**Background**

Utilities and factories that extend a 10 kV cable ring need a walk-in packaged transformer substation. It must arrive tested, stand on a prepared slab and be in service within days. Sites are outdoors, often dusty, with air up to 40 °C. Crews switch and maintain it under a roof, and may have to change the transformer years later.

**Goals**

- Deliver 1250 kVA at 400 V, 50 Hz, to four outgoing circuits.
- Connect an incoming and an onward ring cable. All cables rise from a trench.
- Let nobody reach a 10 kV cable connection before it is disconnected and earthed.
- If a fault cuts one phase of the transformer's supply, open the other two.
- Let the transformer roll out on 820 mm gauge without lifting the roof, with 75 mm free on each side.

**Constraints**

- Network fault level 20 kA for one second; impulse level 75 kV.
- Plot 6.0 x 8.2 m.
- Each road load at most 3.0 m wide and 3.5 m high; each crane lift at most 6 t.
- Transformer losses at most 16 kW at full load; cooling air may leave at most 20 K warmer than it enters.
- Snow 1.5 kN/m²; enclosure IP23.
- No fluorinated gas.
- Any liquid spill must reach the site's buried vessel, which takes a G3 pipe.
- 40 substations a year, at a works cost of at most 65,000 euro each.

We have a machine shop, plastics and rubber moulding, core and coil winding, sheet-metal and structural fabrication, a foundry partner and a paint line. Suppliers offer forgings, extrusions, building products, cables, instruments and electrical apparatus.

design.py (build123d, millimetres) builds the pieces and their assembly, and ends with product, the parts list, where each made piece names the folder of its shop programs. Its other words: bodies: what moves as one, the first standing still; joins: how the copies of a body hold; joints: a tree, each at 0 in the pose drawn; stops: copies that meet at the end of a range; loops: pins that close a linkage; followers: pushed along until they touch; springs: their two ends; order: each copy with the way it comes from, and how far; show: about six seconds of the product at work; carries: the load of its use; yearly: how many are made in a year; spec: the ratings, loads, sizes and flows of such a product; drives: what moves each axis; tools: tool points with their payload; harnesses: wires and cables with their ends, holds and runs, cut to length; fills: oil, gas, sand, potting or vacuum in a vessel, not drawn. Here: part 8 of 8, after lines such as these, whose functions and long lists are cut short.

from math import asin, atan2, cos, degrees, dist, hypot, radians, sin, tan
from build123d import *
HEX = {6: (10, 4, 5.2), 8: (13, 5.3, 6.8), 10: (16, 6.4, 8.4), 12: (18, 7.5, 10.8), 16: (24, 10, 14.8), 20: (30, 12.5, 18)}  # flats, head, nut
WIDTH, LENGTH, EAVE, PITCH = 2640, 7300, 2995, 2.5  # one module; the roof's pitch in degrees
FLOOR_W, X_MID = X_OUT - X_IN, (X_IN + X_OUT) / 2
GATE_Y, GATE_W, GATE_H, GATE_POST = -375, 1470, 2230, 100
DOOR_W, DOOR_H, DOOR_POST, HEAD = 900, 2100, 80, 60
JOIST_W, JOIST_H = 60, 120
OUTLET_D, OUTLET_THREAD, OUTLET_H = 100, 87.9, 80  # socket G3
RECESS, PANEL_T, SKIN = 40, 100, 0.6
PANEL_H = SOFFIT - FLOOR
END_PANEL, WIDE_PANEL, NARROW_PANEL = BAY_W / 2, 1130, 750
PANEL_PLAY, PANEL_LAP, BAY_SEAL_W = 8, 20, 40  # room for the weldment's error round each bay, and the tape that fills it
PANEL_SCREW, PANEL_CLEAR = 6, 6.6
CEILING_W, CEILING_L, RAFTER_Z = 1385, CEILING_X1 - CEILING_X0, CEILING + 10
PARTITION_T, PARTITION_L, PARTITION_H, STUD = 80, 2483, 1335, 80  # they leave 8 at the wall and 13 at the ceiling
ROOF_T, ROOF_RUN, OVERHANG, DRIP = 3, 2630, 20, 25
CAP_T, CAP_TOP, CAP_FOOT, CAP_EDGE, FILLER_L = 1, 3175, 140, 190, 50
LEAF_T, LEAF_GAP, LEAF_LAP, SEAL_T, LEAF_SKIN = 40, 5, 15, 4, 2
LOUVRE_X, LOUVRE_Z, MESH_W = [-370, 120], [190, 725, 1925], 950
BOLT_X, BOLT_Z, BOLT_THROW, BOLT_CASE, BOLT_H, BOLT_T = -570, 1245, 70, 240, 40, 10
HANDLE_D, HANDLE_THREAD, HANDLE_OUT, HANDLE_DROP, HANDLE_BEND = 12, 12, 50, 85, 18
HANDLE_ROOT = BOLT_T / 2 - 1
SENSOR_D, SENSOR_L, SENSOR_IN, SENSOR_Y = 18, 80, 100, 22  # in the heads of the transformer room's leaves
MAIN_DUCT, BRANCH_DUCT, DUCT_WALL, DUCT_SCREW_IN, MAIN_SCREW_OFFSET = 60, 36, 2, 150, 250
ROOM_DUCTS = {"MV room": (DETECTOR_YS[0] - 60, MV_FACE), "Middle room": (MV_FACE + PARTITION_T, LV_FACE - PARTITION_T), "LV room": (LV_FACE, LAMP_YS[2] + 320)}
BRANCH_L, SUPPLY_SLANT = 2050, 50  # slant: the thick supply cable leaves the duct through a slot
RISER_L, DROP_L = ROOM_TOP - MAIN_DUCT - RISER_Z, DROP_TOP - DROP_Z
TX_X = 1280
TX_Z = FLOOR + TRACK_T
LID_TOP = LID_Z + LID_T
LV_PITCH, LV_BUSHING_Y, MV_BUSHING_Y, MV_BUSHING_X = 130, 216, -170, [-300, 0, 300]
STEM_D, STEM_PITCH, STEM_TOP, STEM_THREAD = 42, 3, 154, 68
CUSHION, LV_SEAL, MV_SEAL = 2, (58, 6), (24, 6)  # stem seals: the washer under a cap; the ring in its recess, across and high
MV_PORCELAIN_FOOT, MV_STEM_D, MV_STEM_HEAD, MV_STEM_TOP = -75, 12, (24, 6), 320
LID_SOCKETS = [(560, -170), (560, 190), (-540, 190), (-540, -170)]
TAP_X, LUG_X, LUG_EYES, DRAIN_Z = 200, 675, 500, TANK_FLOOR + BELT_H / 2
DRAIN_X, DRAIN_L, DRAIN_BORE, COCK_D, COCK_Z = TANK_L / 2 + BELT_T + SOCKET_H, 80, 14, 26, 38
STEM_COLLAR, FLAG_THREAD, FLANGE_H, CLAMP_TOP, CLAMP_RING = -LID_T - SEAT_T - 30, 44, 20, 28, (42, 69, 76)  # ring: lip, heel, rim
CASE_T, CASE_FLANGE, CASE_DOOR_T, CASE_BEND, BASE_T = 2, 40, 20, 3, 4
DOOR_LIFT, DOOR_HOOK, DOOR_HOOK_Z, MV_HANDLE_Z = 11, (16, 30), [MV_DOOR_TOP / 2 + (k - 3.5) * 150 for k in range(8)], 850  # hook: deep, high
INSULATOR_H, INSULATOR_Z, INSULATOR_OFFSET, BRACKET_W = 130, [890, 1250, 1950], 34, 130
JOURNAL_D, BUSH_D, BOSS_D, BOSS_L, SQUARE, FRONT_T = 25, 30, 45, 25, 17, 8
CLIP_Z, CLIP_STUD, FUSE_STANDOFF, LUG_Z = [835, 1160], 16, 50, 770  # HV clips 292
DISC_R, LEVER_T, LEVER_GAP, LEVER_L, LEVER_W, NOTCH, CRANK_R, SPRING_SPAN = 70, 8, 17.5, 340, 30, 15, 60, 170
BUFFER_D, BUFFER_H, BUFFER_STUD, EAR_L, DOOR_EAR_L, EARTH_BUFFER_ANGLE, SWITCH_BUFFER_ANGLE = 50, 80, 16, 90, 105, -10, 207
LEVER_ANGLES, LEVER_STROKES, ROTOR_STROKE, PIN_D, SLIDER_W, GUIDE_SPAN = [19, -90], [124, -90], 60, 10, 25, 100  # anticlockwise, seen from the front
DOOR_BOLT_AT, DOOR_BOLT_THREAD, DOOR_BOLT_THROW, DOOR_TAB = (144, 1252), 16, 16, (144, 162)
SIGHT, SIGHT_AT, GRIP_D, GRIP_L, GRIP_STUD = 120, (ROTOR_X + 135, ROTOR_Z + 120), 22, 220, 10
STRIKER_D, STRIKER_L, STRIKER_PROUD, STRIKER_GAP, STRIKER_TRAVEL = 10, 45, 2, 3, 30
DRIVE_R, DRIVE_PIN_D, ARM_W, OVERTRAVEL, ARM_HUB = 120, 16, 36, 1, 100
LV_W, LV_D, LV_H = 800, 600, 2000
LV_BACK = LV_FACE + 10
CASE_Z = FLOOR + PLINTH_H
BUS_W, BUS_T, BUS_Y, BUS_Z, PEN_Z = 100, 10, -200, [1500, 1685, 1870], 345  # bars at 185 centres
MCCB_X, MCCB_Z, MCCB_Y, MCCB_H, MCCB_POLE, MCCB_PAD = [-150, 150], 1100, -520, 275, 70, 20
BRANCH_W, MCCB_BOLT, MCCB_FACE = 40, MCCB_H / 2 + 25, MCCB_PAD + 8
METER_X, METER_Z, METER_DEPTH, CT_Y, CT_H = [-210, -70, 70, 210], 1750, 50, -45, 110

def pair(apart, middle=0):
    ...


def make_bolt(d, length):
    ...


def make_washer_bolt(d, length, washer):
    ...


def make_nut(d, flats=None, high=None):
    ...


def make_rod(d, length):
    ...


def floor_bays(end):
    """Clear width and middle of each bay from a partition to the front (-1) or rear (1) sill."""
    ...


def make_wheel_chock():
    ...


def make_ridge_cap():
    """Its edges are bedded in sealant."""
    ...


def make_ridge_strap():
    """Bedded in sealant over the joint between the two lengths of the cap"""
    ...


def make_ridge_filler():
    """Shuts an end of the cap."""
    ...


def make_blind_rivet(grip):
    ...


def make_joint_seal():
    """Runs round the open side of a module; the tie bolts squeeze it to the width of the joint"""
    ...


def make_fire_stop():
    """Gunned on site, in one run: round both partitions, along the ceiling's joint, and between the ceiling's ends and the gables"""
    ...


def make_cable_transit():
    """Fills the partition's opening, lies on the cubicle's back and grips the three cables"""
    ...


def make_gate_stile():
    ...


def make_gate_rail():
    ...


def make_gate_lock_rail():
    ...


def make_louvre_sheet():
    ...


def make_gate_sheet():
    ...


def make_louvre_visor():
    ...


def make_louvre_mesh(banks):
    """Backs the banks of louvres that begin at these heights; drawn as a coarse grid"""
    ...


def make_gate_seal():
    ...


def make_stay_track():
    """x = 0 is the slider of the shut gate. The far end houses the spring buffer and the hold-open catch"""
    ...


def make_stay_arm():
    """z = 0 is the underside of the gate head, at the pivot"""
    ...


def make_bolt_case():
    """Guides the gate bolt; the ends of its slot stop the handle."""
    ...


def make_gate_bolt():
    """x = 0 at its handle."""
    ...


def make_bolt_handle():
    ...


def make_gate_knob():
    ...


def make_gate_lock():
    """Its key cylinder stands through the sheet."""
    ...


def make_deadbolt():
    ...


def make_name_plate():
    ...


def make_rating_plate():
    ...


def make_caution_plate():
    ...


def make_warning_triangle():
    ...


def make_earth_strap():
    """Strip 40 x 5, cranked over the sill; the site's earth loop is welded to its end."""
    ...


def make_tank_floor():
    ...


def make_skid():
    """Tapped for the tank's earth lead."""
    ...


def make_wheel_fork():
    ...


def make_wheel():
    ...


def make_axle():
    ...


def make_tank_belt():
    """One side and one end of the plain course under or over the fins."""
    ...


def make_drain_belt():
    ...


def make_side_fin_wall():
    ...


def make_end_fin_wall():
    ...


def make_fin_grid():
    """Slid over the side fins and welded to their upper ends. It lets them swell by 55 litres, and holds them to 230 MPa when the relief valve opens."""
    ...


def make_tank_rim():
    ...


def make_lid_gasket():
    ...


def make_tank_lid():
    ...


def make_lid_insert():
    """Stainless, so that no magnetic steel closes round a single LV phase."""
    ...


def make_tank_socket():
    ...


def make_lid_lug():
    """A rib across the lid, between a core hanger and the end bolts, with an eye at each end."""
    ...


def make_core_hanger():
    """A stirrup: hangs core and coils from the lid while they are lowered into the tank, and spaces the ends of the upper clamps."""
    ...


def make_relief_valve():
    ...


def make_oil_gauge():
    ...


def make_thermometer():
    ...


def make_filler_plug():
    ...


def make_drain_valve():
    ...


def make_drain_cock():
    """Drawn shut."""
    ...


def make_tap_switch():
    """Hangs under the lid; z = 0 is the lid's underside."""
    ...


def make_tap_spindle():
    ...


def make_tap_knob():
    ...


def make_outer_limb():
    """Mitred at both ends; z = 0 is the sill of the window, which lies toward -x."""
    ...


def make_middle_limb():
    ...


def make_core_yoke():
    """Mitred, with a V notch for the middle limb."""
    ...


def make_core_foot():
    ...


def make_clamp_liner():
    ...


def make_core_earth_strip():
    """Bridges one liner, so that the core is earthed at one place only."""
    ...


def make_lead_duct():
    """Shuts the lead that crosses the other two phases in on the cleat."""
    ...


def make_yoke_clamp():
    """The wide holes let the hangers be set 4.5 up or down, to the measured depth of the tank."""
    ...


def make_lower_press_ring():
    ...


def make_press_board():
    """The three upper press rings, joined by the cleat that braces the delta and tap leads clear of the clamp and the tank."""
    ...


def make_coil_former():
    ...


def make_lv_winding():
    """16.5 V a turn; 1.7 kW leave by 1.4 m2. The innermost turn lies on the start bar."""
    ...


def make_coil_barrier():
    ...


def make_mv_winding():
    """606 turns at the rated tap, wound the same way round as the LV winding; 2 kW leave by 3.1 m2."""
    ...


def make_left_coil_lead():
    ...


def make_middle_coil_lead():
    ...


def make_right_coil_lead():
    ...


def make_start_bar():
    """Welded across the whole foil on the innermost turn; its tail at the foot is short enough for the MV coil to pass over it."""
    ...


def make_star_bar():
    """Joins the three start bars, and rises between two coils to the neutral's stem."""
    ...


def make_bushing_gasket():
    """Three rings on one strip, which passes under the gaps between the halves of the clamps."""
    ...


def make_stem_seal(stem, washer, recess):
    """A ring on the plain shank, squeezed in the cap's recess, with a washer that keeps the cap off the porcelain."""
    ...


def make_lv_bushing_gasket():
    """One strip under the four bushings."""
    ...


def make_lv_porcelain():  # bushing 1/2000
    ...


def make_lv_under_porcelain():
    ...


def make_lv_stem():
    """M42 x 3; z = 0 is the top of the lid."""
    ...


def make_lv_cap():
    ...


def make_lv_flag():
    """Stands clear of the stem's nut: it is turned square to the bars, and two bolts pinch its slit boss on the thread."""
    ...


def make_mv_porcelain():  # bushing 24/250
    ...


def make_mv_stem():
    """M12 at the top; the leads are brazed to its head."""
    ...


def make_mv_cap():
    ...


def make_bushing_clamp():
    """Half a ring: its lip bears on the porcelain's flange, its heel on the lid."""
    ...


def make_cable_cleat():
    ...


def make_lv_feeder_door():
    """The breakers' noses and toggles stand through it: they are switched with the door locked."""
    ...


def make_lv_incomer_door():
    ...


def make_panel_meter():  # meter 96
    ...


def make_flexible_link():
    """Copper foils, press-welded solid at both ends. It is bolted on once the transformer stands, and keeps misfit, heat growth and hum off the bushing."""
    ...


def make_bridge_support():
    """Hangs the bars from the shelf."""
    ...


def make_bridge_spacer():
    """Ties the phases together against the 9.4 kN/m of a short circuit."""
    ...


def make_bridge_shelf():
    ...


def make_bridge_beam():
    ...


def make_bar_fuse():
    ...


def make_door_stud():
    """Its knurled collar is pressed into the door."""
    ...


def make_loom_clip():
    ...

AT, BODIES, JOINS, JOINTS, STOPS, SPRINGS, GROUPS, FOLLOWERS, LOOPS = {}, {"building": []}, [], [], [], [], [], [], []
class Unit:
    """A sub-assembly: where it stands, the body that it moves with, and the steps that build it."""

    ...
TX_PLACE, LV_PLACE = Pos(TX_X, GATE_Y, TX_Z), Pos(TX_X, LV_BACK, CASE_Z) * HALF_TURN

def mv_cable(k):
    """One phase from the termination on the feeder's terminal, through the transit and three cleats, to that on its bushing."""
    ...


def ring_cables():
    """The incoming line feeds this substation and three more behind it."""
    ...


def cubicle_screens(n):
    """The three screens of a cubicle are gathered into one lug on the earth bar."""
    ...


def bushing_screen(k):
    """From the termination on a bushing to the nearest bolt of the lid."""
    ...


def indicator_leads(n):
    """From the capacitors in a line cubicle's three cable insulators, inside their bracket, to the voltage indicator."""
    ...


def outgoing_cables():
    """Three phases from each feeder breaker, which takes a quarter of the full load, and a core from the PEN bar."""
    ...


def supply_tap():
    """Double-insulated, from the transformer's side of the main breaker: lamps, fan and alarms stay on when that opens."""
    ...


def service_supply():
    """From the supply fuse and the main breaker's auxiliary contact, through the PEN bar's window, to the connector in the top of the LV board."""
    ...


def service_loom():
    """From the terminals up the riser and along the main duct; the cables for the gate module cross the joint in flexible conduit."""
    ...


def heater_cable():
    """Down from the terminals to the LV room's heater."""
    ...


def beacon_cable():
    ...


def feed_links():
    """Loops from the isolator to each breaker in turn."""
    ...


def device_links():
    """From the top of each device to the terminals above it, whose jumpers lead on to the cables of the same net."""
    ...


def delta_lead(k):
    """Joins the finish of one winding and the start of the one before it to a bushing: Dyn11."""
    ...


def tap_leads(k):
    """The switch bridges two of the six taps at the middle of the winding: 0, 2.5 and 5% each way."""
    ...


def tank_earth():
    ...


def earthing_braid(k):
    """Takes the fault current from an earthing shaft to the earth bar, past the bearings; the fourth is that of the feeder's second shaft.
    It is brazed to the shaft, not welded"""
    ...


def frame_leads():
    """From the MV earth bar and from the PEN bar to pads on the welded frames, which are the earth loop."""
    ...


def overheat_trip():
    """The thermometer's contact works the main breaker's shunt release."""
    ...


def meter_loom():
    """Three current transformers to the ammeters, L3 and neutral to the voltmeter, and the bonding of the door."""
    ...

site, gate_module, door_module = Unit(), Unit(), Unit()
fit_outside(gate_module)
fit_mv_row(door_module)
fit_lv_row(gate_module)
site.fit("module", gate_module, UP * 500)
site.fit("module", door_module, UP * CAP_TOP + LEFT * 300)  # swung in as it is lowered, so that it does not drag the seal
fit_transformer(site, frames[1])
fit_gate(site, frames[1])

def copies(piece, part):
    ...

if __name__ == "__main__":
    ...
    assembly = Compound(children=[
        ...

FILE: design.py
        *copies("LV feeder door", make_lv_feeder_door()),  # LV feeder door
        *copies("LV incomer door", make_lv_incomer_door()),  # LV incomer door
        *copies("Panel meter", make_panel_meter()),  # Panel meter
        *copies("Loom clip", make_loom_clip()),  # Loom clip
        *copies("Supply fuse", make_bar_fuse()),  # Supply fuse
        *copies("Meter fuse", make_bar_fuse()),  # Meter fuse
        *copies("Door stud", make_door_stud()),  # Door stud
        *copies("Nut M6", make_nut(6)),  # Nut M6
        *copies("Cable cleat", make_cable_cleat()),  # Cable cleat
        *copies("Joint seal", make_joint_seal()),  # Joint seal
        *copies("Tie bolt", make_bolt(20, 45)),  # Tie bolt
        *copies("Nut M20", make_nut(20)),  # Nut M20
        *copies("Ridge cap", make_ridge_cap()),  # Ridge cap
        *copies("Ridge strap", make_ridge_strap()),  # Ridge strap
        *copies("Ridge filler", make_ridge_filler()),  # Ridge filler
        *copies("Fire stop", make_fire_stop()),  # Fire stop
        *copies("Cable transit", make_cable_transit()),  # Cable transit
        *copies("Blind rivet", make_blind_rivet(ROOF_T + CAP_T)),  # Blind rivet
        *copies("Earth strap", make_earth_strap()),  # Earth strap
        *copies("Earth bolt", make_bolt(12, 20)),  # Earth bolt
        *copies("Tank floor", make_tank_floor()),  # Tank floor
        *copies("Skid", make_skid()),  # Skid
        *copies("Wheel fork", make_wheel_fork()),  # Wheel fork
        *copies("Tank belt", make_tank_belt()),  # Tank belt
        *copies("Drain belt", make_drain_belt()),  # Drain belt
        *copies("Side fin wall", make_side_fin_wall()),  # Side fin wall
        *copies("End fin wall", make_end_fin_wall()),  # End fin wall
        *copies("Fin grid", make_fin_grid()),  # Fin grid
        *copies("Tank rim", make_tank_rim()),  # Tank rim
        *copies("Tank socket", make_tank_socket()),  # Tank socket
        *copies("Drain valve", make_drain_valve()),  # Drain valve
        *copies("Drain cock", make_drain_cock()),  # Drain cock
        *copies("Wheel", make_wheel()),  # Wheel
        *copies("Axle", make_axle()),  # Axle
        *copies("Lid gasket", make_lid_gasket()),  # Lid gasket
        *copies("Core yoke", make_core_yoke()),  # Core yoke
        *copies("Outer limb", make_outer_limb()),  # Outer limb
        *copies("Middle limb", make_middle_limb()),  # Middle limb
        *copies("Core foot", make_core_foot()),  # Core foot
        *copies("Clamp liner", make_clamp_liner()),  # Clamp liner
        *copies("Core earth strip", make_core_earth_strip()),  # Core earth strip
        *copies("Lead duct", make_lead_duct()),  # Lead duct
        *copies("Yoke clamp", make_yoke_clamp()),  # Yoke clamp
        *copies("Yoke bolt", make_bolt(16, 280)),  # Yoke bolt
        *copies("Nut M16", make_nut(16)),  # Nut M16
        *copies("Lower press ring", make_lower_press_ring()),  # Lower press ring
        *copies("Coil former", make_coil_former()),  # Coil former
        *copies("LV winding", make_lv_winding()),  # LV winding
        *copies("Coil barrier", make_coil_barrier()),  # Coil barrier
        *copies("MV winding", make_mv_winding()),  # MV winding
        *copies("Star bar", make_star_bar()),  # Star bar
        *copies("Left coil lead", make_left_coil_lead()),  # Left coil lead
        *copies("Middle coil lead", make_middle_coil_lead()),  # Middle coil lead
        *copies("Right coil lead", make_right_coil_lead()),  # Right coil lead
        *copies("Press board", make_press_board()),  # Press board
        *copies("Tie rod", make_bolt(16, 920)),  # Tie rod
        *copies("Tank lid", make_tank_lid()),  # Tank lid
        *copies("Core hanger", make_core_hanger()),  # Core hanger
        *copies("Lid lug", make_lid_lug()),  # Lid lug
        *copies("Bushing stud", make_rod(10, 55)),  # Bushing stud
        *copies("Bushing gasket", make_bushing_gasket()),  # Bushing gasket
        *copies("LV bushing gasket", make_lv_bushing_gasket()),  # LV bushing gasket
        *copies("LV porcelain", make_lv_porcelain()),  # LV porcelain
        *copies("LV under porcelain", make_lv_under_porcelain()),  # LV under porcelain
        *copies("LV stem", make_lv_stem()),  # LV stem
        *copies("LV cap", make_lv_cap()),  # LV cap
        *copies("Stem nut", make_nut(42, 65, 21)),  # Stem nut
        *copies("LV flag", make_lv_flag()),  # LV flag
        *copies("MV porcelain", make_mv_porcelain()),  # MV porcelain
        *copies("Bushing clamp", make_bushing_clamp()),  # Bushing clamp
        *copies("MV stem", make_mv_stem()),  # MV stem
        *copies("MV cap", make_mv_cap()),  # MV cap
        *copies("Nut M12", make_nut(12)),  # Nut M12
        *copies("Oil gauge", make_oil_gauge()),  # Oil gauge
        *copies("Thermometer", make_thermometer()),  # Thermometer
        *copies("Relief valve", make_relief_valve()),  # Relief valve
        *copies("Filler plug", make_filler_plug()),  # Filler plug
        *copies("Tap switch", make_tap_switch()),  # Tap switch
        *copies("Tap spindle", make_tap_spindle()),  # Tap spindle
        *copies("Tap nut", make_nut(32, 46, 10)),  # Tap nut
        *copies("Tap knob", make_tap_knob()),  # Tap knob
        *copies("Hanger bolt", make_washer_bolt(16, 25, 39)),  # Hanger bolt
        *copies("Lead bolt", make_washer_bolt(16, 40, 39)),  # Lead bolt
        *copies("Pinch bolt", make_washer_bolt(10, 60, 23)),  # Pinch bolt
        *copies("Lid insert", make_lid_insert()),  # Lid insert
        *copies("Start bar", make_start_bar()),  # Start bar
        *copies("LV stem seal", make_stem_seal(STEM_D, 80, LV_SEAL)),  # LV stem seal
        *copies("MV stem seal", make_stem_seal(MV_STEM_D, 60, MV_SEAL)),  # MV stem seal
        *copies("Flexible link", make_flexible_link()),  # Flexible link
        *copies("Bridge beam", make_bridge_beam()),  # Bridge beam
        *copies("Bridge shelf", make_bridge_shelf()),  # Bridge shelf
        *copies("Bridge support", make_bridge_support()),  # Bridge support
        *copies("Bridge spacer", make_bridge_spacer()),  # Bridge spacer
        *copies("Wheel chock", make_wheel_chock()),  # Wheel chock
        *copies("Bolt M10x30", make_bolt(10, 30)),  # Bolt M10x30
        *copies("Gate rail", make_gate_rail()),  # Gate rail
        *copies("Gate stile", make_gate_stile()),  # Gate stile
        *copies("Gate lock rail", make_gate_lock_rail()),  # Gate lock rail
        *copies("Louvre sheet", make_louvre_sheet()),  # Louvre sheet
        *copies("Gate sheet", make_gate_sheet()),  # Gate sheet
        *copies("Louvre visor", make_louvre_visor()),  # Louvre visor
        *copies("Lower louvre mesh", make_louvre_mesh(LOUVRE_Z[:2])),  # Lower louvre mesh
        *copies("Louvre mesh", make_louvre_mesh(LOUVRE_Z[2:])),  # Louvre mesh
        *copies("Gate knob", make_gate_knob()),  # Gate knob
        *copies("Bolt case", make_bolt_case()),  # Bolt case
        *copies("Gate seal", make_gate_seal()),  # Gate seal
        *copies("Gate lock", make_gate_lock()),  # Gate lock
        *copies("Deadbolt", make_deadbolt()),  # Deadbolt
        *copies("Warning triangle", make_warning_triangle()),  # Warning triangle
        *copies("Name plate", make_name_plate()),  # Name plate
        *copies("Rating plate", make_rating_plate()),  # Rating plate
        *copies("Caution plate", make_caution_plate()),  # Caution plate
        *copies("Stay track", make_stay_track()),  # Stay track
        *copies("Stay arm", make_stay_arm()),  # Stay arm
        *copies("Gate bolt", make_gate_bolt()),  # Gate bolt
        *copies("Bolt handle", make_bolt_handle()),  # Bolt handle
    ])

# ---------------------------------------------------------------- the product
STEEL, GALVANISED, COPPER = "mild steel S235", "galvanised steel DX51D", "copper ETP"
BLUE, GREY, TANK_GREY, ZINC = "#17407a paint", "light grey paint", "#7d8a84 paint", "zinc steel"
WOOL_DENSITY = 0.11  # g/cm3


def made(material, finish, names):
    return {name: {"folder": name.lower().replace(" ", "_"), "material": material, "finish": finish} for name in names}


def bought(name, material, finish, grams, *threads):
    return {"bought": name, "material": material, "finish": finish, "grams": grams, **({"threads": list(threads)} if threads else {})}


def thread(male, d, pitch, start, end):
    """Between two points of a piece, or two heights on its z axis."""
    start, end = ([*p] if isinstance(p, tuple) else [0, 0, p] for p in (start, end))
    return {"male": male, "d": d, "pitch": pitch, "from": start, "to": end}


def wool(w, h, t):
    return bought(f"basalt wool board {w:.0f} x {h:.0f} x {t}", "basalt fibre board", "#b9a45c paint", round(w * h * t * WOOL_DENSITY / 1000))


def panel(w, h, t):
    return bought(f"fire-rated steel sandwich panel {w:.0f} x {h:.0f} x {t}", "basalt fibre board", "white paint", round(w * h * (t * WOOL_DENSITY + 2 * SKIN * 7.85) / 1000))


def duct(size, length):
    return bought(f"cable trunking {size} x {size} with lid, {length:.0f} long", "PVC", "white plastic", round(4 * size * DUCT_WALL * length * 1.4 / 1000))


PIECES = {
    **made(STEEL, BLUE, ["Side sill", "Joint sill", "End sill", "Joist", "Track bearer", "Oil pan", "Corner post", "Right joint post",
        "Left joint post", "Tie spacer", "Eave beam", "Ridge beam", "Ceiling ledge", "Right gable", "Left gable", "Rafter",
        "Middle roof sheet", "Right roof sheet", "Left lifting sheet", "Right lifting sheet", "Left verge sheet",
        "Right verge sheet", "Verge tube", "Roof rib", "Eave lifting pad", "Ridge lifting pad", "Ridge prop", "Partition stud", "Gate post",
        "Door post", "Gate head", "Door head", "Gate transom", "Door transom", "Fan transom", "End panel bar", "Front panel bar", "Rear panel bar",
        "Short panel bar", "Front belly sheet", "MV belly sheet", "Joint belly sheet", "LV belly sheet", "Earth lug",
        "Gate stile", "Gate rail", "Gate lock rail", "Gate sheet", "Louvre visor", "Gate drip", "Bolt case", "Gate bolt", "Bolt keeper", "Gate knob",
        "Lock post", "Sensor head", "Barrier hook", "Door sheet", "Door pan", "Door keeper", "Cleat rail", "Cleat post", "Lashing bar", "Bridge beam", "Bridge shelf", "Earth pad"]),
    **made("steel DC01", BLUE, ["Louvre sheet"]),
    **made(STEEL, "dark grey paint", ["Front floor", "MV floor", "Middle floor", "Drain floor", "Rear floor", "LV floor", "Track", "MV plinth",
        "LV plinth", "Wheel stop", "Switch lever", "Feeder lever", "Lever pin", "Lever hub", "Trip arm", "Drive pin"]),
    **made("structural steel S355", "red paint", ["Switch disc", "Feeder disc", "Pointer pin"]),
    **made("alloy steel 42CrMo4", ZINC, ["Front journal"]),
    **made(STEEL, ZINC, ["Earth strap", "Wheel chock", "Wheel", "Rear journal", "Earthing shaft", "Cable earthing shaft", "Tie crank", "Earthing link",
        "Blocking slider", "Trip shaft", "Lap plate", "Branch plate", "Pad plate", "Flag plate"]),
    **made("structural steel S355", ZINC, ["Bolt handle"]),
    **made("steel C45", "blackened steel", ["Trip latch"]),
    **made(GALVANISED, ZINC, ["Ridge cap", "Ridge strap"]),
    **made(GALVANISED, "white paint", ["Name plate", "Rating plate", "Fitting plate"]),
    **made("pine", "red paint", ["Barrier"]),
    **made("steel DC01", GREY, ["Service case", "Service cover", "Drive guard", "Feeder guard", "Arc flap"]),
    **made(GALVANISED, "yellow paint", ["Warning triangle", "Caution plate"]),
    **made(GALVANISED, BLUE, ["Plaque"]),
    **made(STEEL, GREY, ["MV side", "MV back", "MV feeder back", "MV top", "MV base", "MV end side", "MV door", "MV front", "MV feeder front",
        "Insulator bracket", "Cable bracket", "Earth boss", "Latch anchor", "Stop pin", "Crank pin", "Anchor pin", "LV side", "LV back", "LV incomer back", "LV top", "LV supply top", "LV base",
        "LV end side", "LV feeder door", "LV incomer door", "Breaker shelf", "PEN bracket", "Mounting plate"]),
    **made("aluminium 5052-H32", "aluminium", ["Gland plate", "LV gland plate"]),
    **made("rubber EPDM", "black rubber", ["Gland sheet", "LV gland sheet"]),
    **made("PVC", "white plastic", ["Switch conduit"]),
    **made(STEEL, TANK_GREY, ["Tank floor", "Skid", "Wheel fork", "Axle", "Tank belt", "Drain belt", "Tank rim", "Tank lid", "Tank socket",
        "Lid lug", "Core hanger", "Side fin wall", "End fin wall", "Fin grid"]),
    **made(STEEL, "#8c2420 paint", ["Yoke clamp"]),
    **made("structural steel S355", "#8c2420 paint", ["Earthing lever"]),
    **made("rubber NBR", "black rubber", ["Lid gasket", "Bushing gasket", "LV bushing gasket"]),  # cork bonded with NBR
    **made("grain-oriented electrical steel", "steel", ["Core yoke", "Outer limb", "Middle limb"]),
    **made("laminated pressboard", "MDF", ["Core foot", "Lead duct", "Lower press ring", "Press board"]),
    **made("pressboard", "MDF", ["Clamp liner"]),
    **made("insulation winding", "#c9a56a plastic", ["Coil former", "Coil barrier"]),
    **made("copper winding", "copper", ["LV winding", "MV winding"]),
    **made(COPPER, "copper", ["Earth bar", "Start bar", "Core earth strip", "MV stem", "Left coil lead", "Middle coil lead", "Right coil lead", "Star bar", "LV stem", "LV flag", "Upper contact",
        "Lower contact", "Cable terminal", "MV busbar", "Upper bridge bar", "Lower bridge bar",
        "Neutral bridge bar", "Short riser", "Middle riser", "Long riser", "Neutral dropper", "Lower busbar", "Middle busbar", "Upper busbar",
        "PEN bar", "Short branch", "Middle branch", "Long branch"]),
    **made("copper CuCr1Zr", "copper", ["Switch blade", "Arcing blade", "Earthing blade"]),
    **made("porcelain", "#5c2a18 plastic", ["LV porcelain", "LV under porcelain", "MV porcelain"]),
    **made("brass C360", "brass", ["LV cap", "MV cap"]),
    **made("acetal (POM)", "white plastic", ["Arc chute", "Bearing block"]),
    **made("aluminium 6061-T6", "aluminium", ["Bushing clamp"]),
    **made("cast epoxy", "#9a3a22 plastic", ["Rotor"]),
    **made("bronze CuSn12", "bronze", ["Bearing boss", "Switch bearing", "Trip hub"]),
    **made("stainless steel 304", TANK_GREY, ["Lid insert"]),
    **made("acrylic", "clear", ["Lower chute"]),
    **made("spring steel", "blackened steel", ["Toggle spring", "Switch spring", "Trip spring", "Latch spring"]),
    **made("GPO-3 laminate", "#a8322a plastic", ["Switch deck", "Bridge support", "Bridge spacer", "Wall plate", "Busbar support", "Busbar comb", "Trip bar", "Trip finger"]),

    **{f"{name} floor wool": wool(FLOOR_W, floor_bays(end)[bay][0], JOIST_H)
       for name, end, bay in (("MV", -1, 0), ("Wide", -1, 0), ("Front", -1, 1), ("LV", 1, 0), ("Narrow", 1, 0), ("Rear", 1, 1))},
    **dict.fromkeys(["Left ribbed panel", "Right ribbed panel"], panel(END_PANEL, PANEL_H - 2 * PANEL_PLAY, PANEL_T)),
    **dict.fromkeys(["Wide panel", "Middle panel", "Front plaque panel", "Rear plaque panel", "Beacon panel"], panel(WIDE_PANEL, PANEL_H - 2 * PANEL_PLAY, PANEL_T)),
    "Narrow panel": panel(NARROW_PANEL, PANEL_H - 2 * PANEL_PLAY, PANEL_T),
    **{f"{bay} bay seal": bought("self-adhesive weatherproof joint tape 40 x 12", "foam", "light grey plastic", 450) for bay in ("End", "Front", "Rear", "Short")},
    "Ridge filler": bought("closed-cell ridge filler, 50 thick", "foam", "light grey plastic", 30),
    "Fire stop": bought("two-part fire-stop foam, EI 90", "foam", "#8c4a3a plastic", 26000),
    "Cable transit": bought("fire-stop block, EI 90, cut and bored to fit", "foam", "#8c4a3a plastic", 1400),
    "Pan outlet": bought("weld-in pipe socket G3", STEEL, BLUE, 1100, thread(False, OUTLET_THREAD, 2.309, 0, OUTLET_H)),
    "LV stem seal": bought("stem seal for bushing 1/2000", "rubber NBR", "black rubber", 22),
    "MV stem seal": bought("stem seal for bushing 24/250", "rubber NBR", "black rubber", 11),
    "Flexible link": bought("laminated copper connector 100 x 20, 2500 A", COPPER, "copper", 7900),
    "Pinch bolt": bought("hexagon bolt M10 with captive conical washer, 60 under the washer", STEEL, ZINC, 52, thread(True, 10, 1.5, -30, -60)),
    **{name: bought(f"hexagon bolt M16 with captive conical washer, {length} under the washer", STEEL, ZINC, 60 + round(1.4 * length), thread(True, 16, 2, 0, -length))
       for name, length in (("Hanger bolt", 25), ("Lead bolt", 40))},
    **{name: bought(f"hexagon shoulder screw 10 x {length}, M8", STEEL, ZINC, 13 + round(0.6 * length), thread(True, 8, 1.25, 0, -FRONT_T))
       for name, length in (("Link screw", LEVER_T + 1), ("Slider screw", SLIDER_W + 1))},
    "Door bolt case": bought("spring plunger M16 x 1.5, pin 10, stroke 18", STEEL, ZINC, 70, thread(True, DOOR_BOLT_THREAD, 1.5, 0, FRONT_T)),
    "Door bolt": bought("spring plunger M16 x 1.5, pin 10, stroke 18", STEEL, "steel", 30),
    "Front screw": {"bought": "TAPPING 6.3x22"},
    "Door wool": wool(DOOR_W - 20, DOOR_H - 20, LEAF_T),
    "Joint seal": bought("self-adhesive sponge strip 60 x 15", "foam", "black rubber", 2460),
    "Gate seal": bought("self-adhesive EPDM gate seal 15 x 5", "rubber EPDM", "black rubber", 500),
    "Door seal": bought("self-adhesive EPDM door seal 15 x 5", "rubber EPDM", "black rubber", 410),
    "Louvre mesh": bought("welded wire mesh 10 x 10", STEEL, BLUE, 700),
    "Lower louvre mesh": bought("welded wire mesh 10 x 10, for two banks", STEEL, BLUE, 1650),
    "Hinge pin": bought("weld-on lift-off hinge 28 x 140, pin half", STEEL, BLUE, 560),
    "Hinge socket": bought("weld-on lift-off hinge 28 x 140, socket half", STEEL, BLUE, 440),
    **{name: bought("weld-on overhead door stay, arm 750, with hold-open catch and spring buffer 3 kN, stroke 30", STEEL, ZINC, grams) for name, grams in (("Stay track", 2050), ("Stay arm", 810))},
    "Door lock": bought("self-locking rim lock, key cylinder outside, sprung lever inside", STEEL, ZINC, 600),
    "Door latch": bought("self-locking rim lock, key cylinder outside, sprung lever inside", STEEL, ZINC, 450),
    "Door handle": bought("weld-on pull handle 150", STEEL, "black paint", 220),
    "Alarm beacon": bought("fire alarm sounder beacon 230 V 5 W, with a second input for the light alone", "PC", "#a01820 plastic", 380),
    "Light switch": bought("surface light switch 230 V 10 A IP65", "ASA", "white plastic", 220),
    "Fan housing": bought("external-rotor motor with axial fan 400 mm 230 V 180 W 3900 m3/h, guards and thermostat", STEEL, BLUE, 8000),
    "Fan impeller": bought("external-rotor motor with axial fan 400 mm 230 V 180 W 3900 m3/h, guards and thermostat", STEEL, "black paint", 1500),
    "Panel screw": bought("sealing-washer screw M6 x 105", STEEL, "white paint", 20, thread(True, PANEL_SCREW, 1, -75, -105)),
    "Partition screw": bought("sealing-washer screw M6 x 90", STEEL, "white paint", 17, thread(True, PANEL_SCREW, 1, -60, -90)),
    "Sheet screw": {"bought": "TAPPING 4.8x13"},
    "Blind rivet": {**bought("blind rivet 4.8 x 10, sealed", STEEL, ZINC, 2), "set": True},
    "Plaque rivet": {**bought("blind rivet 4.8 x 8, sealed", STEEL, ZINC, 2), "set": True},
    "Fitting rivet": {**bought("blind rivet 4.8 x 10, sealed", STEEL, ZINC, 2), "set": True},
    "Lashing bolt": {"bought": "ISO4017 M20x25"},
    "Tie bolt": {"bought": "ISO4017 M20x45"},
    "Earth bolt": {"bought": "ISO4017 M12x20"},
    **dict.fromkeys(["Ceiling panel", "Duct panel", "Cross duct panel", "Lamp panel", "Gate duct panel"], panel(CEILING_L, CEILING_W, PANEL_T)),
    **dict.fromkeys(["Partition panel", "Heater panel", "Service panel", "Bridge panel", "Cable panel", "Drop panel", "Notched panel"], panel(PARTITION_L, PARTITION_H, PARTITION_T)),
    "Transom panel": panel(DOOR_W - 2 * PANEL_PLAY, PANEL_H - DOOR_H - HEAD - 2 * PANEL_PLAY, PANEL_T),
    "Wall vent": bought("wall vent 100 mm with cowl and insect screen", "ASA", "white plastic", 160),
    "Gate lock": bought("weld-on gate deadlock with key cylinder", STEEL, ZINC, 1500),
    "Deadbolt": bought("weld-on gate deadlock with key cylinder", STEEL, ZINC, 560),
    "Door sensor": bought("inductive proximity switch M18, two-wire 230 V 0.3 A, normally closed, range 8 mm", "brass C360", "chrome", 90, thread(True, SENSOR_D, 1, 0, HEAD)),
    "Terminal rail": bought("DIN rail 35 x 15, 440 long", "steel DC01", ZINC, 300),
    "Device rail": bought("DIN rail 35 x 15, 127 long", "steel DC01", ZINC, 85),
    "Terminal strip": bought("row of rail terminals 4 mm2 with earth terminals, jumpers and end clamps", "PA6 V0", "grey plastic", 650),
    "Isolator": bought("modular isolator 1-pole 230 V 32 A", "PA6 V0", "white plastic", 90),
    "Heating breaker": bought("miniature circuit breaker 1-pole 230 V B16 10 kA", "PA6 V0", "white plastic", 120),
    "Circuit breaker": bought("miniature circuit breaker 1-pole 230 V C6 10 kA", "PA6 V0", "white plastic", 120),
    "Fan relay": bought("modular relay, coil 230 V, one break contact 16 A", "PA6 V0", "white plastic", 110),
    "Large grommet": bought("grommet for a 44 mm hole", "rubber EPDM", "black rubber", 6),
    "Small grommet": bought("grommet for a 20 mm hole", "rubber EPDM", "black rubber", 3),
    "Conduit grommet": bought("grommet for a 17 mm hole in 4 mm", "rubber EPDM", "black rubber", 2),
    "Post grommet": bought("grommet for a 20 mm hole in 4 mm", "rubber EPDM", "black rubber", 3),
    **{f"{room} duct": duct(MAIN_DUCT, end - start) for room, (start, end) in ROOM_DUCTS.items()},
    "Riser duct": duct(MAIN_DUCT, RISER_L),
    "Drop duct": duct(BRANCH_DUCT, DROP_L),
    "Branch duct": duct(BRANCH_DUCT, BRANCH_L),
    "Lamp": bought("LED batten lamp 230 V 18 W IP65 with 3 h NiMH emergency unit", "PC", "white plastic", 1000),
    "Smoke detector": bought("smoke detector 230 V 1 W with sounder, NiMH back-up and relay output", "ABS V0", "white plastic", 230),
    "Heater": bought("wall convector 230 V 1500 W with thermostat and thermal cut-out", "steel DC01", "white paint", 4200),
    "Mesh guard": bought("framed mesh guard panel 1780 x 2140", STEEL, "yellow paint", 21000),
    "Contact bolt": bought("hexagon bolt M10 with captive conical washer, 22 under the washer", STEEL, ZINC, 32, thread(True, 10, 1.5, 0, -22)),
    "Bar nut": bought("nut M12 with captive conical washer", STEEL, ZINC, 22, thread(False, 12, 1.75, 0, 13.8)),
    **{f"Bar bolt {length}": bought(f"hexagon bolt M12 with captive conical washer, {length} under the washer", STEEL, ZINC, 30 + round(0.75 * length), thread(True, 12, 1.75, 0, -length))
       for length in (30, 35, 45, 55)},
    "Yoke bolt": bought("hexagon bolt M16 x 280, grade 8.8", STEEL, ZINC, 475, thread(True, 16, 2, -223, -280)),
    "Tie rod": bought("tie rod M16 x 920 with forged hexagon head", STEEL, ZINC, 1490, thread(True, 16, 2, -860, -920)),
    "Bushing stud": bought("weld stud M10 x 55", STEEL, "steel", 30, thread(True, 10, 1.5, 0, -30)),
    "Door stud": bought("knurled self-clinching stud M6 x 15", STEEL, ZINC, 3, thread(True, 6, 1, -CASE_T, -15)),
    "Loom clip": bought("self-adhesive cable clamp 15 mm", "PA6 V0", "white plastic", 3),
    "Supply connector": bought("snap-in installation connector, 5-pole 250 V 25 A, with its plug", "PA6 V0", "black plastic", 45),
    "Nut M6": {"bought": "ISO4032 M6"},
    "Chute screw": {"bought": "ISO4017 M6x30"},
    "Supply fuse": bought("insulated fuse holder with M8 fixing stud and fuse 400 V 20 A gG 80 kA", "bakelite", "black plastic", 170, thread(True, 8, 1.25, (0, 0, 0), (0, BUS_T, 0))),
    "Meter fuse": bought("busbar fuse holder with M8 stud and fuse 400 V 2 A gG 80 kA", "bakelite", "black plastic", 170, thread(True, 8, 1.25, (0, 0, 0), (0, BUS_T, 0))),
    "Stem nut": bought("thin brass nut M42 x 3", "brass C360", "brass", 400, thread(False, 42, 3, 0, 21)),
    "Tap nut": bought("sealing nut M32 x 1.5", "brass C360", "brass", 85, thread(False, 32, 1.5, 0, 10)),
    "Relief valve": bought("pressure relief valve 0.3 bar M27", "brass C360", "brass", 600, thread(True, 27, 2, 0, -18)),
    "Oil gauge": bought("float oil level gauge M27", "brass C360", "brass", 350, thread(True, 27, 2, 0, -18)),
    "Thermometer": bought("dial thermometer with pocket M27 and trip contact 230 V", "stainless steel 304", "stainless steel", 650, thread(True, 27, 2, 0, -18)),
    "Filler plug": bought("sealed filler plug M27", "brass C360", "brass", 190, thread(True, 27, 2, 0, -18)),
    "Drain valve": bought("quarter-turn oil drain valve M27", "brass C360", "brass", 620, thread(True, 27, 2, 0, -18)),
    "Drain cock": bought("quarter-turn oil drain valve M27", "brass C360", "brass", 150),
    "Tap switch": bought("off-circuit tap switch 12 kV 63 A, five detents", "bakelite", "#6b4226 plastic", 3200, thread(True, 32, 1.5, 0, 26)),
    "Tap spindle": bought("off-circuit tap switch 12 kV 63 A, five detents", "brass C360", "brass", 110),
    "Tap knob": bought("pointer knob for a 10 mm square", "PA6-GF30", "black plastic", 100),
    "Case hinge pin": bought("weld-on lift-off hinge 12 x 82, pin half with long pin and locating pip", STEEL, GREY, 100),
    "Case hinge socket": bought("weld-on lift-off hinge 12 x 82, socket half", STEEL, GREY, 50),
    "Case lock": bought("quarter-turn cabinet lock", "zinc", "chrome", 110),
    "Case cam": bought("quarter-turn cabinet lock", STEEL, ZINC, 50),
    "Sight glass": bought("laminated safety glass 160 x 160 x 6", "glass", "clear", 385),
    **{name: bought(f"epoxy post insulator 12 kV 130 mm{more}", "cast epoxy", "#9a3a22 plastic", 720, thread(True, 12, 1.75, 0, -12), thread(False, 10, 1.5, INSULATOR_H, INSULATOR_H - 20))
       for name, more in (("Post insulator", ""), ("Sensing insulator", ", with coupling capacitor and 4.8 tab"))},
    "Voltage indicator": bought("three-phase capacitive voltage indicator 96 x 48 with test sockets, IEC 62271-213", "PC V0", "black plastic", 300),
    "MV termination": bought("heat-shrink indoor termination 12 kV 50 mm2, with stress control, screen tail and lug M12", "rubber EPDM", "#9a3a22 plastic", 300),
    "Ring termination": bought("heat-shrink indoor termination 12 kV 240 mm2, with stress control, screen tail and shear-bolt lug M10", "rubber EPDM", "#9a3a22 plastic", 650),
    "Fuse clip": {**bought("silvered spring clip for 45 mm fuse caps, 200 A, with M10 stud", "phosphor bronze", "silver", 70,
                           thread(True, 10, 1.5, (0, 0, 0), (-CLIP_STUD, 0, 0))), "flexible": True},
    "MV fuse": bought("HV fuse 292, 12 kV 125 A 50 kA, with striker", "porcelain", "white plastic", 3100),
    "Fuse striker": bought("HV fuse 292, 12 kV 125 A 50 kA, with striker", "brass C360", "red paint", 30),
    "Trip bush": bought("flanged plain bearing 16 x 18 x 6", "acetal (POM)", "dark grey plastic", 1),
    "Latch pin": bought("grooved pin with neck DIN 1469 6 x 20", "free-cutting steel 11SMnPb30", ZINC, 4),
    "Latch roller": bought("needle cam follower KR 16 with M6 stud", "bearing steel 100Cr6", "steel", 19, thread(True, 6, 1, 0, -LEVER_T)),
    "Braid bolt": {"bought": "ISO4017 M10x25"},
    "Grip": bought("fixed steel handle 22 x 220 with M10 stud, plastic-coated", STEEL, "black plastic", 630, thread(True, GRIP_STUD, 1.5, 0, -LEVER_T)),
    "Stop buffer": bought("rubber stop buffer 50 x 80 on a steel core and foot, M16 x 1.5 stud", "rubber NBR", "black rubber", 420, thread(True, BUFFER_STUD, 1.5, 0, -FRONT_T)),
    "Guide screw": bought("flange screw M6 x 12", STEEL, ZINC, 6, thread(True, 6, 1, 0, -12)),
    "Lever screw": bought("hexagon bolt M10 with captive washer 34, 16 under the washer", STEEL, ZINC, 38, thread(True, 10, 1.5, 0, -16)),
    "Cable cleat": bought("cable clamp 28 mm with M10 stud", "PA6-GF30", "black plastic", 140, thread(True, 10, 1.5, (0, 0, 0), (0, -10, 0))),
    "Panel meter": bought("moving-iron panel meter 96 x 96", "PC V0", "black plastic", 250),
    "Main breaker": bought("air circuit breaker 3-pole 400 V 2000 A 65 kA with shunt release 230 V and auxiliary contact", "BMC", "dark grey plastic", 56000),
    "Current transformer": bought("current transformer 2000/5 A with bar clamp", "PC V0", "black plastic", 900),
    "Feeder breaker": bought("moulded-case circuit breaker 3-pole 400 V 630 A 50 kA", "BMC", "grey plastic", 9400,
                             *(thread(False, 12, 1.75, (k * MCCB_POLE, -MCCB_PAD, MCCB_BOLT), (k * MCCB_POLE, HEX[12][2] - MCCB_PAD, MCCB_BOLT)) for k in (-1, 0, 1))),
    "Feeder toggle": bought("moulded-case circuit breaker 3-pole 400 V 630 A 50 kA", "PA6-GF30 V0", "red plastic", 40),
    "Nut M10": {"bought": "ISO4032 M10"},
    "Bolt M12x30": {"bought": "ISO4017 M12x30"},
    "Bolt M8x16": {"bought": "ISO4017 M8x16"},
    "Nut M8": {"bought": "ISO4032 M8"},
    "Bolt M10x16": {"bought": "ISO4017 M10x16"},
    "Bolt M8x25": {"bought": "ISO4017 M8x25"},
    "Bolt M6x16": {"bought": "ISO4017 M6x16"},
    "Nut M20": {"bought": "ISO4032 M20"},
    "Nut M16": {"bought": "ISO4032 M16"},
    "Nut M12": {"bought": "ISO4032 M12"},
    "Bolt M10x30": {"bought": "ISO4017 M10x30"},
}
PIECES["Gate bolt"]["threads"] = [thread(False, HANDLE_D, 1.75, *((0, y, 0) for y in pair(BOLT_T)))]
PIECES["Bolt handle"]["threads"] = [thread(True, HANDLE_D, 1.75, (0, HANDLE_ROOT, 0), (0, HANDLE_ROOT - HANDLE_THREAD, 0))]
PIECES["LV stem"]["threads"] = [thread(True, STEM_D, STEM_PITCH, STEM_TOP, STEM_TOP - STEM_THREAD)]
PIECES["LV flag"]["threads"] = [thread(False, STEM_D, STEM_PITCH, 0, FLAG_THREAD)]

ROOM_DOORS = ["MV room", "transformer room", "LV room"]
product = {
    "name": "Block packaged transformer substation 1250 kVA",
    "yearly": 40,
    "pieces": PIECES,
    "bodies": BODIES,
    "joins": JOINS,
    "joints": JOINTS,
    "stops": STOPS,
    "springs": SPRINGS,
    "followers": FOLLOWERS,
    "loops": LOOPS,
    "drives": [{"joint": "fan", "by": ["Fan housing-1", "Fan impeller-1"], "rated": 0.9, "peak": 1.5, "speed": 8280, "brake": False}],
    "fills": [{"in": "Tank floor-1", "of": "mineral oil", "litres": 750}],
    "carries": [{"on": [f"Middle roof sheet-{k}"], "newtons": 7500} for k in (1, 2)],  # snow, 150 kgf/m2; it lies on all the roof sheets
    # 10 kV ring, gear for 630 A: incoming cable, lower contact, switch, busbar 50 x 6, switch, onward cable.
    # 10 kV, 72 A: busbar, feeder switch, fuse, MV cable L1 to L3, bushing, delta winding.
    #   A blown fuse's striker trips the feeder switch. Earthing: lower contact (and the feeder's cable terminal), earthing blade, shaft, braid, earth bar, lead, frame.
    #   Each cable's screen goes from its termination to the earth bar or the tank's lid. The ring cables' insulators feed the voltage indicators.
    # 400 V, 1804 A: star winding, lead, bushing, two bars 100 x 10, main breaker, riser, busbar, branch, four feeder breakers, outgoing cables.
    # 5 A: three current transformers to the ammeters; 230 V: meter fuse to the voltmeter, and through the thermometer's contact to the main breaker's shunt release.
    # 230 V, 15 A: bridge bars, ahead of the main breaker, supply fuse, isolator and four breakers in the service box, which feed
    #   HEAT: two heaters; LIGHT: the light switch and three lamps; FAN: through the fan relay;
    #   WATCH: three smoke detectors, any of which raises ALARM: the beacon sounds and the relay stops the fan.
    #   The two door sensors, and the main breaker's contact when it is open (as after overheating), hang on LIGHT and raise DOOR, which only lights the beacon.
    #   Lamps and detectors run on their own cells while the transformer is off.
    "harnesses": [*(lead(k) for lead in (mv_cable, delta_lead, tap_leads) for k in range(3)), *map(earthing_braid, range(4)), *frame_leads(), tank_earth(), overheat_trip(), meter_loom(),
                  supply_tap(), service_supply(), service_loom(), heater_cable(), beacon_cable(), feed_links(), *device_links(), *ring_cables(), *outgoing_cables(),
                  *map(cubicle_screens, range(3)), *map(bushing_screen, range(3)), *map(indicator_leads, (1, 2))],
    "order": site.steps,
    "show": [
        {"move": {"gate bolt": BOLT_THROW, **{f"{room} handle": 80 for room in ROOM_DOORS}}, "seconds": 0.5},
        {"move": {"gate": 115, "fan": 1080, **{f"{room} door": 100 for room in ROOM_DOORS}}, "seconds": 2.2},
        {"move": {"feeder breaker 1": 25, "feeder breaker 2": 25}, "seconds": 0.3},
        {"move": {"striker 1": STRIKER_TRAVEL}, "seconds": 0.2},
        {"move": {"trip arm": ROTOR_STROKE, "feeder switch": ROTOR_STROKE}, "seconds": 0.2},
        {"move": {"trip arm": -OVERTRAVEL, **{f"{name} lever": LEVER_STROKES[0] for name in ("feeder", "onward", "incoming")}}, "seconds": 0.6},
        {"move": {"feeder slider": NOTCH, "onward switch": ROTOR_STROKE, "incoming switch": ROTOR_STROKE}, "seconds": 0.2},
        {"move": {"feeder earthing": 90, "feeder door lock": 90}, "seconds": 0.6},
        {"move": {"feeder door.slide": DOOR_LIFT}, "seconds": 0.2},
        {"move": {"feeder door.turn": 100, "tap switch": 60}, "seconds": 0.9},
    ],
    "spec": {
        "size": [5413, LENGTH + 2 * OVERHANG, CAP_TOP],
        "grams": 13_800_000,
        "volts": 10000, "amps": 72, "hz": 50, "ka": 20, "bil_kv": 75, "watts_lost": 14500, "cooling": "ONAN", "ip": "IP23",
        "hot": {"Heater-1": 80, "Heater-2": 80, "Drop panel-1": 40, "Heater panel-2": 40},
        "flows": [{"of": "mineral oil", "bar": 0.3, "in": Unit(TX_PLACE).point(*LID_SOCKETS[3], LID_TOP), "out": Unit(TX_PLACE).point(DRAIN_X + DRAIN_L - 5, 0, DRAIN_Z),
                   "open": {"drain": 90}, "shut": {"drain": 0}, "bore": DRAIN_BORE}],
        "mates": [
            ["MV fuse-1", "HV fuse 292"],
            ["Fuse clip-1", "HV clips 292", list(AT["MV fuse"][0].position), [0, 0, 1]],
            ["LV flag-1", "bar end 100"],
            ["Lid insert-1", "tank hole 1/2000", [TX_X, GATE_Y + LV_BUSHING_Y, TX_Z + LID_TOP], [0, 0, 1]],
            ["Tank lid-1", "tank hole 24/250", [TX_X, GATE_Y + MV_BUSHING_Y, TX_Z + LID_TOP], [0, 0, 1]],
            ["LV porcelain-2", "bushing 1/2000", list(AT["LV porcelain"][1].position), [0, 0, 1]],
            ["MV porcelain-2", "bushing 24/250", list(AT["MV porcelain"][1].position), [0, 0, 1]],
            ["Terminal rail-1", "DIN rail"],
            ["Device rail-1", "DIN rail"],
            ["Isolator-1", "DIN foot"],
            ["Panel meter-1", "meter 96"],
            ["LV incomer door-1", "cutout 96", [TX_X - METER_X[0], LV_BACK + LV_D + CASE_DOOR_T, CASE_Z + METER_Z], [0, 1, 0]],
        ],
        "swap": {"pull": [1, 0, 0], "grip": "MV fuse-1", "release": "feeder door.turn", "live": False, "tools": False},
    },
}
